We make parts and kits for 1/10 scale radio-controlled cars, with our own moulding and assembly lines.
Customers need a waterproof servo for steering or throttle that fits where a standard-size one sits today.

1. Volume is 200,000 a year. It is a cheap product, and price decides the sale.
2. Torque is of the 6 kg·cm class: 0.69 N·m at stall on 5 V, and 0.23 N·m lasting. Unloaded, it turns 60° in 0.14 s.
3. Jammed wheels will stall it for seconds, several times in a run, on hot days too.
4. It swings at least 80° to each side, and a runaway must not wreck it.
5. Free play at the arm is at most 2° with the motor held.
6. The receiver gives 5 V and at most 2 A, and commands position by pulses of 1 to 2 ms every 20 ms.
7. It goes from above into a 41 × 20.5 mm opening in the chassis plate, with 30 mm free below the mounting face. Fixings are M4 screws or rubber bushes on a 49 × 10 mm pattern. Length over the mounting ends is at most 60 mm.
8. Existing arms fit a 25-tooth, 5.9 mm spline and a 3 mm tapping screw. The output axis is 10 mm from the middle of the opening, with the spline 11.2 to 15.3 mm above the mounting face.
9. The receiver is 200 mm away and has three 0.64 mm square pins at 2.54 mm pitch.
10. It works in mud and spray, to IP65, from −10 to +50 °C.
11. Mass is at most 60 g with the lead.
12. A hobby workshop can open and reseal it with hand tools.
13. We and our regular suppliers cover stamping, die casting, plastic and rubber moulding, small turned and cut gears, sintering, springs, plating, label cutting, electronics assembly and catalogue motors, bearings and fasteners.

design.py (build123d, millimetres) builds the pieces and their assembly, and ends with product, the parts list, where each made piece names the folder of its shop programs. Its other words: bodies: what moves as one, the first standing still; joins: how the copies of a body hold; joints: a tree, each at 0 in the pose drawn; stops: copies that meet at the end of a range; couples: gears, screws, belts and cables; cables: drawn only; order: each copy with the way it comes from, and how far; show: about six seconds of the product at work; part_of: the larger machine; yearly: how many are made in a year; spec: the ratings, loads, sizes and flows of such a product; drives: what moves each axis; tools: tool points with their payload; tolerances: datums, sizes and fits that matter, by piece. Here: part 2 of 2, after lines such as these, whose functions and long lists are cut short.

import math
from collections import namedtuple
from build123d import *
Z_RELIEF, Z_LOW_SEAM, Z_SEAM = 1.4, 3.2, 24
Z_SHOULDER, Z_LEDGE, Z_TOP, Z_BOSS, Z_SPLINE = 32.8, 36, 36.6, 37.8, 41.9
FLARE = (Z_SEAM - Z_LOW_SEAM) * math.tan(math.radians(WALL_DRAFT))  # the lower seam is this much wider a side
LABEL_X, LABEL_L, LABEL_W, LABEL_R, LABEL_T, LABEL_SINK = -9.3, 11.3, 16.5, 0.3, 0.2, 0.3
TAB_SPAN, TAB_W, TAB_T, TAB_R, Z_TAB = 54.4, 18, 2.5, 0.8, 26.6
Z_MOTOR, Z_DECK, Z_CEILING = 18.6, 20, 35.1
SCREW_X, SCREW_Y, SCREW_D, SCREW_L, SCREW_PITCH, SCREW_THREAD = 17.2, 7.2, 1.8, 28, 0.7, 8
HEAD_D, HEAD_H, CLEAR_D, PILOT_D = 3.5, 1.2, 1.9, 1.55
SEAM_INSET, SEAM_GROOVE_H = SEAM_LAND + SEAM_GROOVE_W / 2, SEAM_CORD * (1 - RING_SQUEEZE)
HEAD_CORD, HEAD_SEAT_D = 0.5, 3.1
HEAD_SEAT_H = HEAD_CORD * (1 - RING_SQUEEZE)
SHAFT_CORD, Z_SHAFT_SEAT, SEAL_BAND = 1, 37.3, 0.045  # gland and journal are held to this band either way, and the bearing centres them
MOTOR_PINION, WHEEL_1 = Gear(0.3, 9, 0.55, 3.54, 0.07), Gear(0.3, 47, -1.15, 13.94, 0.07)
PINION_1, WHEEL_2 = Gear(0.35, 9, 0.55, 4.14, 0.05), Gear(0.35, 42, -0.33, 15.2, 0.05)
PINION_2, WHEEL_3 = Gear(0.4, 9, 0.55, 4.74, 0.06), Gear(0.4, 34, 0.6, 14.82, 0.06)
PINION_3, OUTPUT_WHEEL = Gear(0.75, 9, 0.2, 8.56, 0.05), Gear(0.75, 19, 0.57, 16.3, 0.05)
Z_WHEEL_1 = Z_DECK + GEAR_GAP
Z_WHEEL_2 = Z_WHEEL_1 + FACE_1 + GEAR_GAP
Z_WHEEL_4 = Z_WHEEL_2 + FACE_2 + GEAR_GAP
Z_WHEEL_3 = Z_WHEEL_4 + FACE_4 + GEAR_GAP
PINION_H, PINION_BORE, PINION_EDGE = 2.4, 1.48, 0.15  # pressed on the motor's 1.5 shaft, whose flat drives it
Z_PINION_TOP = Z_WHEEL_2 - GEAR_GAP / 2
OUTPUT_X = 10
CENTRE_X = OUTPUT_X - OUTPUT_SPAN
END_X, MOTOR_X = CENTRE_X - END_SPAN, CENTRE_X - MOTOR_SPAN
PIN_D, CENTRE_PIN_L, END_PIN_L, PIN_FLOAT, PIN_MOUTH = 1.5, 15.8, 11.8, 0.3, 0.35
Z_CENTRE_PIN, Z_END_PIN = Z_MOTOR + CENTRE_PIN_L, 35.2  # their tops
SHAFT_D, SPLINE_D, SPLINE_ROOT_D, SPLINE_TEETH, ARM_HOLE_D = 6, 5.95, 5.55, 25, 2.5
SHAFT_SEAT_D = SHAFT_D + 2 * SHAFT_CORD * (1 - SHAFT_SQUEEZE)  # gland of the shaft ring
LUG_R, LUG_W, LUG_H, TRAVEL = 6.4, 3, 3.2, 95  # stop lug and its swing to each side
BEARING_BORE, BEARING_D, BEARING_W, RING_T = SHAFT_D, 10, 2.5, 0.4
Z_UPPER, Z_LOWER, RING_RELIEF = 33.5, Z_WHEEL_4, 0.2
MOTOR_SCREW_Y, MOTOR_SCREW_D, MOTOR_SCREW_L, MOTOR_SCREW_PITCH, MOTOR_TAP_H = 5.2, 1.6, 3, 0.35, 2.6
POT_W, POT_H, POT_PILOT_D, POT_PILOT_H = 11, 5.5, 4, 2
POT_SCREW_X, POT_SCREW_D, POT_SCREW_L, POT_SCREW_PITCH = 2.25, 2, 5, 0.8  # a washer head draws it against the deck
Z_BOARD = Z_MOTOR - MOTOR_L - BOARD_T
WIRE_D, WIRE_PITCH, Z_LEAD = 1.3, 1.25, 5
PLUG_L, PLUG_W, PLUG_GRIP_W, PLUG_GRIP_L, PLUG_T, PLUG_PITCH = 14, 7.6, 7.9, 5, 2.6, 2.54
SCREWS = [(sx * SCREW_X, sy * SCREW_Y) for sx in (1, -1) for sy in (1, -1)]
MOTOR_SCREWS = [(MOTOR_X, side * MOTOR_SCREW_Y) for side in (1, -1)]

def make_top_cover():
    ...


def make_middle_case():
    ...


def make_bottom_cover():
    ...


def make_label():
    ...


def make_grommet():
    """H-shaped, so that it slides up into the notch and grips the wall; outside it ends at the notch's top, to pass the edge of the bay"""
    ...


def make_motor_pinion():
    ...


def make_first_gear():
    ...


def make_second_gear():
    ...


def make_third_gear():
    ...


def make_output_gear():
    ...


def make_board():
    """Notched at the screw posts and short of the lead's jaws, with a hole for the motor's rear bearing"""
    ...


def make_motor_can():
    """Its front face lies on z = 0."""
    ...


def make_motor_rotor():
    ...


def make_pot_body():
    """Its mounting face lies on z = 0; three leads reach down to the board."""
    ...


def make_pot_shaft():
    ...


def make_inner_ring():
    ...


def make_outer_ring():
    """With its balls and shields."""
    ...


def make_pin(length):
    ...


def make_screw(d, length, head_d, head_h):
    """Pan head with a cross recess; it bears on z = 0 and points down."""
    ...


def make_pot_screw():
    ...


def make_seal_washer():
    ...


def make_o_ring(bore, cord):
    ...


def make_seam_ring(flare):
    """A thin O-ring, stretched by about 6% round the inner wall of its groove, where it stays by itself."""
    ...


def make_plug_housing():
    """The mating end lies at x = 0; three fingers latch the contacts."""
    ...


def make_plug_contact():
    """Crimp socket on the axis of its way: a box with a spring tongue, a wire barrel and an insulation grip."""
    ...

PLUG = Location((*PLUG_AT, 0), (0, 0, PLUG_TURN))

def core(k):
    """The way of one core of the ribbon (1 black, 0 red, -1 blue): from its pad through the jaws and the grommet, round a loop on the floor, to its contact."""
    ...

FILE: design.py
if __name__ == "__main__":
    case_screw = make_screw(SCREW_D, SCREW_L, HEAD_D, HEAD_H)
    motor_screw = make_screw(MOTOR_SCREW_D, MOTOR_SCREW_L, 3.2, 1.3)
    head_ring, contact = make_o_ring(SCREW_D, HEAD_CORD), make_plug_contact()
    inner_ring, outer_ring = make_inner_ring(), make_outer_ring()
    assembly = Compound(children=[
        Location() * make_middle_case(),  # Middle case-1
        Location() * make_top_cover(),  # Top cover-1
        Location() * make_bottom_cover(),  # Bottom cover-1
        Location((LABEL_X, 0, Z_TOP - LABEL_SINK)) * make_label(),  # Label-1
        Location() * make_grommet(),  # Grommet-1
        Location((MOTOR_X, 0, Z_MOTOR)) * make_motor_can(),  # Motor can-1
        Location((MOTOR_X, 0, Z_MOTOR)) * make_motor_rotor(),  # Motor rotor-1
        *[Location((x, y, Z_DECK)) * motor_screw for x, y in MOTOR_SCREWS],  # Motor screw
        Location((MOTOR_X, 0, Z_PINION_TOP - PINION_H)) * make_motor_pinion(),  # Motor pinion-1
        Location((CENTRE_X, 0, Z_CENTRE_PIN)) * make_pin(CENTRE_PIN_L),  # Centre pin-1
        Location((END_X, 0, Z_END_PIN)) * make_pin(END_PIN_L),  # End pin-1
        Location((CENTRE_X, 0, Z_WHEEL_1)) * make_first_gear(),  # First gear-1
        Location((END_X, 0, Z_WHEEL_2)) * make_second_gear(),  # Second gear-1
        Location((CENTRE_X, 0, Z_WHEEL_4)) * make_third_gear(),  # Third gear-1
        Location((OUTPUT_X, 0, Z_LOWER)) * make_output_gear(),  # Output gear-1
        *[Location((OUTPUT_X, 0, z)) * inner_ring for z in (Z_LOWER, Z_UPPER)],  # Bearing inner ring
        *[Location((OUTPUT_X, 0, z)) * outer_ring for z in (Z_LOWER, Z_UPPER)],  # Bearing outer ring
        Location((OUTPUT_X, 0, Z_SHAFT_SEAT - SHAFT_CORD / 2)) * make_o_ring(SHAFT_D - 0.2, SHAFT_CORD),  # Shaft ring-1
        Location((OUTPUT_X, 0, Z_UPPER + BEARING_W + RING_RELIEF / 2)) * make_seal_washer(),  # Seal washer-1
        Location((OUTPUT_X, 0, Z_MOTOR)) * make_pot_body(),  # Potentiometer-1
        Location((OUTPUT_X, 0, Z_MOTOR)) * make_pot_shaft(),  # Potentiometer shaft-1
        Location((POT_SCREW_X, 0, Z_MOTOR - POT_H), (180, 0, 0)) * make_pot_screw(),  # Potentiometer screw-1
        Location((0, 0, Z_BOARD)) * make_board(),  # Control board-1
        Location((0, 0, Z_SEAM - SEAM_GROOVE_H / 2)) * make_seam_ring(0),  # Upper seam ring-1
        Location((0, 0, Z_LOW_SEAM - SEAM_GROOVE_H / 2)) * make_seam_ring(FLARE),  # Lower seam ring-1
        *[Location((x, y, Z_RELIEF + HEAD_SEAT_H / 2)) * head_ring for x, y in SCREWS],  # Screw ring
        *[Location((x, y, Z_RELIEF), (180, 0, 0)) * case_screw for x, y in SCREWS],  # Case screw
        PLUG * make_plug_housing(),  # Plug housing-1
        *[PLUG * Location((0, k * PLUG_PITCH, PLUG_T / 2)) * contact for k in (-1, 0, 1)],  # Plug contact
    ])

MESHES = (MOTOR_PINION, WHEEL_1), (PINION_1, WHEEL_2), (PINION_2, WHEEL_3), (PINION_3, OUTPUT_WHEEL)
STAGE_1, STAGE_2, STAGE_3, STAGE_4 = (-wheel.teeth / pinion.teeth for pinion, wheel in MESHES)
# 194:1 in all. Behind plug, lead, bridge and shunt the motor would stall at 1.98 A, and at more in the cold. It is held to 1.95 A and 5.4 mN m, which gives 0.69 N m.
# It runs free at 15,000 rpm, and at about 13,900 against the train's drag: 0.14 s for 60 degrees.
MOTOR = "iron-core brushed DC motor 17 x 16, 5 V 2.1 A 5.8 mN m stall, 15000 rpm, 1.5 shaft with flat"
POT = "servo potentiometer 5k linear, 11 mm square, 220 degrees, flatted shaft, 12 mm board leads"
BEARING = "ball bearing MR106 6x10x2.5, narrow shielded type"
SEAM_RING = "O-ring 32x0.9 silicone, 50 Shore A"
PLUG_SET = "JR servo plug, 3 crimp sockets at 2.54 pitch, 3 A"
BLACK, IVORY, RUBBER = "#2b2b2c plastic", "#f0ead0 plastic", "black rubber"
UP, DOWN = [0, 0, 1], [0, 0, -1]
numbered = lambda name, count: [f"{name}-{k + 1}" for k in range(count)]
hinge = lambda name, x, z: {"name": name, "type": "hinge", "on": "case", "moves": name, "at": [x, 0, z], "axis": UP}

product = {
    "name": "Waterproof RC servo, 6 kg cm",
    "yearly": 200000,
    "pieces": {
        "Top cover": {"folder": "top_cover", "material": "PA6-GF30", "finish": BLACK},
        "Middle case": {"folder": "middle_case", "material": "PA6-GF30", "finish": BLACK},
        "Bottom cover": {"folder": "bottom_cover", "material": "PA6-GF30", "finish": BLACK},
        "Label": {"folder": "label", "material": "PET", "finish": "black plastic"},
        "Grommet": {"folder": "grommet", "material": "rubber NBR", "finish": RUBBER},
        "Motor pinion": {"folder": "motor_pinion", "material": "brass C360", "finish": "brass"},
        "First gear": {"folder": "first_gear", "material": "PEEK", "finish": IVORY},
        "Second gear": {"folder": "second_gear", "material": "steel", "finish": "steel"},  # sintered from injected powder and hardened, like the third gear; plastic has too little reserve here for repeated stalls
        "Third gear": {"folder": "third_gear", "material": "steel", "finish": "steel"},
        "Output gear": {"folder": "output_gear", "material": "PEEK", "finish": IVORY},  # unfilled: glass fibres would wear the shaft ring
        "Control board": {"folder": "control_board", "material": "FR4", "finish": "green plastic"},
        "Motor can": {"bought": MOTOR, "finish": "zinc steel", "material": "steel", "grams": 11.6,
                      "threads": [{"male": False, "d": MOTOR_SCREW_D, "pitch": MOTOR_SCREW_PITCH, "from": [0, y, 0], "to": [0, y, -MOTOR_TAP_H]} for _, y in MOTOR_SCREWS]},
        "Motor rotor": {"bought": MOTOR, "finish": "copper", "material": "steel", "grams": 5.4},
        "Motor screw": {"bought": "ISO7045 M1.6x3"},  # set with thread locker
        "Centre pin": {"bought": "hardened needle roller 1.5x15.8, flat ends, ground 0/-0.002, length h13", "finish": "steel", "material": "bearing steel 100Cr6", "grams": 0.22},
        "End pin": {"bought": "hardened needle roller 1.5x11.8, flat ends, ground 0/-0.002, length h13", "finish": "steel", "material": "bearing steel 100Cr6", "grams": 0.16},
        "Bearing inner ring": {"bought": BEARING, "finish": "steel", "material": "bearing steel 100Cr6", "grams": 0.17},
        "Bearing outer ring": {"bought": BEARING, "finish": "steel", "material": "bearing steel 100Cr6", "grams": 0.43},
        "Potentiometer": {"bought": POT, "finish": "black plastic", "material": "PBT-GF30", "grams": 1.8},
        "Potentiometer shaft": {"bought": POT, "finish": "steel", "material": "steel", "grams": 0.8},
        "Potentiometer screw": {"bought": "thread-forming washer head screw for plastics 2x5, head 5.5, cross recess, zinc plated",
                                "finish": "zinc steel", "material": "steel", "grams": 0.25,
                                "threads": [{"male": True, "d": POT_SCREW_D, "pitch": -POT_SCREW_PITCH, "from": [0, 0, 0], "to": [0, 0, -POT_SCREW_L]}]},
        "Seal washer": {"bought": "PTFE shim washer 6.1x9x0.15", "finish": "white plastic", "material": "PTFE", "grams": 0.01},
        "Shaft ring": {"bought": "O-ring 5.8x1 NBR", "finish": RUBBER, "material": "rubber NBR", "grams": 0.02},
        "Upper seam ring": {"bought": SEAM_RING, "finish": RUBBER, "material": "silicone", "grams": 0.08},
        "Lower seam ring": {"bought": SEAM_RING, "finish": RUBBER, "material": "silicone", "grams": 0.08},
        "Screw ring": {"bought": "O-ring 1.8x0.5 NBR", "finish": RUBBER, "material": "rubber NBR", "grams": 0.002},
        "Case screw": {"bought": "thread-forming pan head screw for plastics 1.8x28, cross recess, nickel plated", "finish": "nickel", "material": "steel", "grams": 0.62,
                       "threads": [{"male": True, "d": SCREW_D, "pitch": -SCREW_PITCH, "from": [0, 0, SCREW_THREAD - SCREW_L], "to": [0, 0, -SCREW_L]}]},
        "Plug housing": {"bought": PLUG_SET, "finish": "black plastic", "material": "PA6", "grams": 0.2},
        "Plug contact": {"bought": PLUG_SET, "finish": "#d8c8a0 metal", "material": "phosphor bronze", "grams": 0.08},
    },
    "bodies": {
        "case": ["Middle case-1"],
        "output": ["Output gear-1", "Bearing inner ring-2", "Bearing outer ring-1", "Potentiometer shaft-1"],
        "third gear": ["Third gear-1"],
        "second gear": ["Second gear-1"],
        "first gear": ["First gear-1"],
        "rotor": ["Motor rotor-1", "Motor pinion-1"],
    },
    "joins": [
        ["Motor pinion-1", "Motor rotor-1", "press"],
        ["Centre pin-1", "Middle case-1", "press"],
        ["End pin-1", "Middle case-1", "press"],
        ["Potentiometer-1", "Middle case-1", "press"],
        # the bearings are only a light press: their shoulders hold them
        ["Bearing inner ring-1", "Middle case-1", "press"],
        ["Bearing outer ring-1", "Output gear-1", "press"],
        ["Bearing outer ring-2", "Top cover-1", "press"],
        ["Bearing inner ring-2", "Output gear-1", "press"],
        ["Motor can-1", "Control board-1", "solder"],
        ["Potentiometer-1", "Control board-1", "solder"],
        ["Label-1", "Top cover-1", "glue"],
    ],
    "joints": [
        {**hinge("output", OUTPUT_X, Z_UPPER), "range": [-TRAVEL, TRAVEL]},
        hinge("third gear", CENTRE_X, Z_WHEEL_3),
        hinge("second gear", END_X, Z_WHEEL_3),
        hinge("first gear", CENTRE_X, Z_WHEEL_2),
        hinge("rotor", MOTOR_X, Z_MOTOR),
    ],
    "stops": [{"joint": "output", "at": at, "between": ["Output gear-1", "Top cover-1"]} for at in (-TRAVEL, TRAVEL)],
    "couples": [
        {"follows": "third gear", "drive": "output", "ratio": STAGE_4, "between": ["Third gear-1", "Output gear-1"]},
        {"follows": "second gear", "drive": "third gear", "ratio": STAGE_3, "between": ["Second gear-1", "Third gear-1"]},
        {"follows": "first gear", "drive": "second gear", "ratio": STAGE_2, "between": ["First gear-1", "Second gear-1"]},
        {"follows": "rotor", "drive": "first gear", "ratio": STAGE_1, "between": ["Motor pinion-1", "First gear-1"]},
    ],
    "drives": [{"joint": "output", "by": ["Motor can-1", "Motor rotor-1"], "rated": 0.23, "peak": 0.69, "speed": 430, "brake": False}],
    "tools": [{"on": "Output gear-1", "at": [OUTPUT_X, 0, Z_SPLINE], "payload_kg": 6}],
    # Supply: 5 V, 1.95 A stalled and 12 mA idle, from the receiver by the red (+) and black (-) cores, 26 AWG, to J1 on the board.
    # 4 V, 10 mA: from regulator U2, for controller U1, the potentiometer and thermistor R9, which reads the heat of the motor's can.
    # Motor: MOSFET bridge Q1 to Q4 (over 4 A), by its two tags, soldered into the board; it drives, brakes or coasts, interlocked and with dead time.
    # Current: shunt R10, 10 milliohm, between bridge and ground, read by U1 through amplifier U3 with a gain of 50, as 1.95 A gives only 19.5 mV.
    # Potentiometer: U1's converter, by its three leads, likewise.
    # Command: pulses of 1 to 2 ms every 20 ms by the blue core to U1. There is no holding brake or stop button; the bridge is off unless U1 drives it.
    # U1's program, which closes the position loop, brakes before it reverses, holds the motor to 1.95 A, cuts a stall to a third after 3 s and stops the motor at 80 C, is left out
    "cables": [{"d": WIRE_D, "finish": finish, "through": core(k)} for k, finish in ((1, "black plastic"), (0, "#f04a48 plastic"), (-1, "#2a58d8 plastic"))],
    "order": [
        {"put": ["Middle case-1"]},
        {"group": "motor", "steps": [{"put": ["Motor can-1", "Motor rotor-1"]}, {"put": ["Motor pinion-1"], "from": UP, "travel": 5}]},
        # its third hole goes on the peg
        {"put": ["@motor"], "from": DOWN, "travel": 25},
        {"put": numbered("Motor screw", 2), "from": UP, "travel": 12},
        {"put": ["Potentiometer-1", "Potentiometer shaft-1"], "from": DOWN, "travel": 32},
        {"put": ["Potentiometer screw-1"], "from": DOWN, "travel": 18},
        # lead, grommet and plug are on the board before it goes in, and are listed apart
        {"put": ["Control board-1"], "from": DOWN, "travel": 6},
        {"put": ["Grommet-1"], "from": DOWN, "travel": 8},
        {"put": ["Centre pin-1", "End pin-1"], "from": UP, "travel": 10},
        # pins, bores and all teeth get silicone grease with PTFE, 0.3 g in all, as each gear goes on
        {"put": ["First gear-1"], "from": UP, "travel": 16},
        {"put": ["Second gear-1"], "from": UP, "travel": 14},
        {"put": ["Bearing inner ring-1", "Bearing outer ring-1"], "from": UP, "travel": 12},
        # with the potentiometer centred, and the lug toward the end wall
        {"put": ["Output gear-1"], "from": UP, "travel": 12},
        {"put": ["Third gear-1"], "from": UP, "travel": 18},
        {"put": ["Upper seam ring-1"], "from": UP, "travel": 20},
        {"group": "top", "steps": [{"put": ["Top cover-1"]},
                                   # packed with the same grease, on which the spline's rounded crests slip through it
                                   {"put": ["Shaft ring-1"], "from": DOWN, "travel": 15},
                                   {"put": ["Seal washer-1"], "from": DOWN, "travel": 15},
                                   {"put": ["Bearing inner ring-2", "Bearing outer ring-2"], "from": DOWN, "travel": 15}]},
        {"put": ["@top"], "from": UP, "travel": 20},
        {"group": "bottom", "steps": [{"put": ["Bottom cover-1"]}, {"put": ["Lower seam ring-1"], "from": UP, "travel": 4}]},
        {"put": ["@bottom"], "from": DOWN, "travel": 8},
        {"put": numbered("Screw ring", 4), "from": DOWN, "travel": 5},
        {"put": numbered("Case screw", 4), "from": DOWN, "travel": 32},
        {"put": ["Label-1"], "from": UP, "travel": 8},
        {"put": ["Plug housing-1", *numbered("Plug contact", 3)], "from": UP, "travel": 10},
    ],
    "show": [{"move": {"output": angle}, "seconds": seconds} for angle, seconds in ((45, 0.8), (-45, 1.2), (90, 1.4), (-90, 1.6), (0, 1))],
    "part_of": "1/10 scale RC car",
    # Gland and journal of the shaft ring are held closer than the rest of the mouldings.
    "tolerances": {
        "Top cover": {"features": [{"at": [OUTPUT_X + SHAFT_SEAT_D / 2, 0, Z_SHAFT_SEAT - SHAFT_CORD / 2], "size": [-SEAL_BAND, SEAL_BAND]}]},
        "Output gear": {"features": [{"at": [SHAFT_D / 2, 0, Z_UPPER + BEARING_W / 2 - Z_LOWER], "size": [-SEAL_BAND, SEAL_BAND]}]},
    },
    "spec": {"grams": 58, "volts": 5, "watts": 10, "ip": 65, "size": [TAB_SPAN, None, Z_SPLINE], "loads": [{"joint": "output", "newton_metres": 0.69}],
             "work": [{"drive": "rotor", "by": "motor", "out": "output", "travel": 2 * TRAVEL, "newtons": 690, "rated": 5.4}]},
}
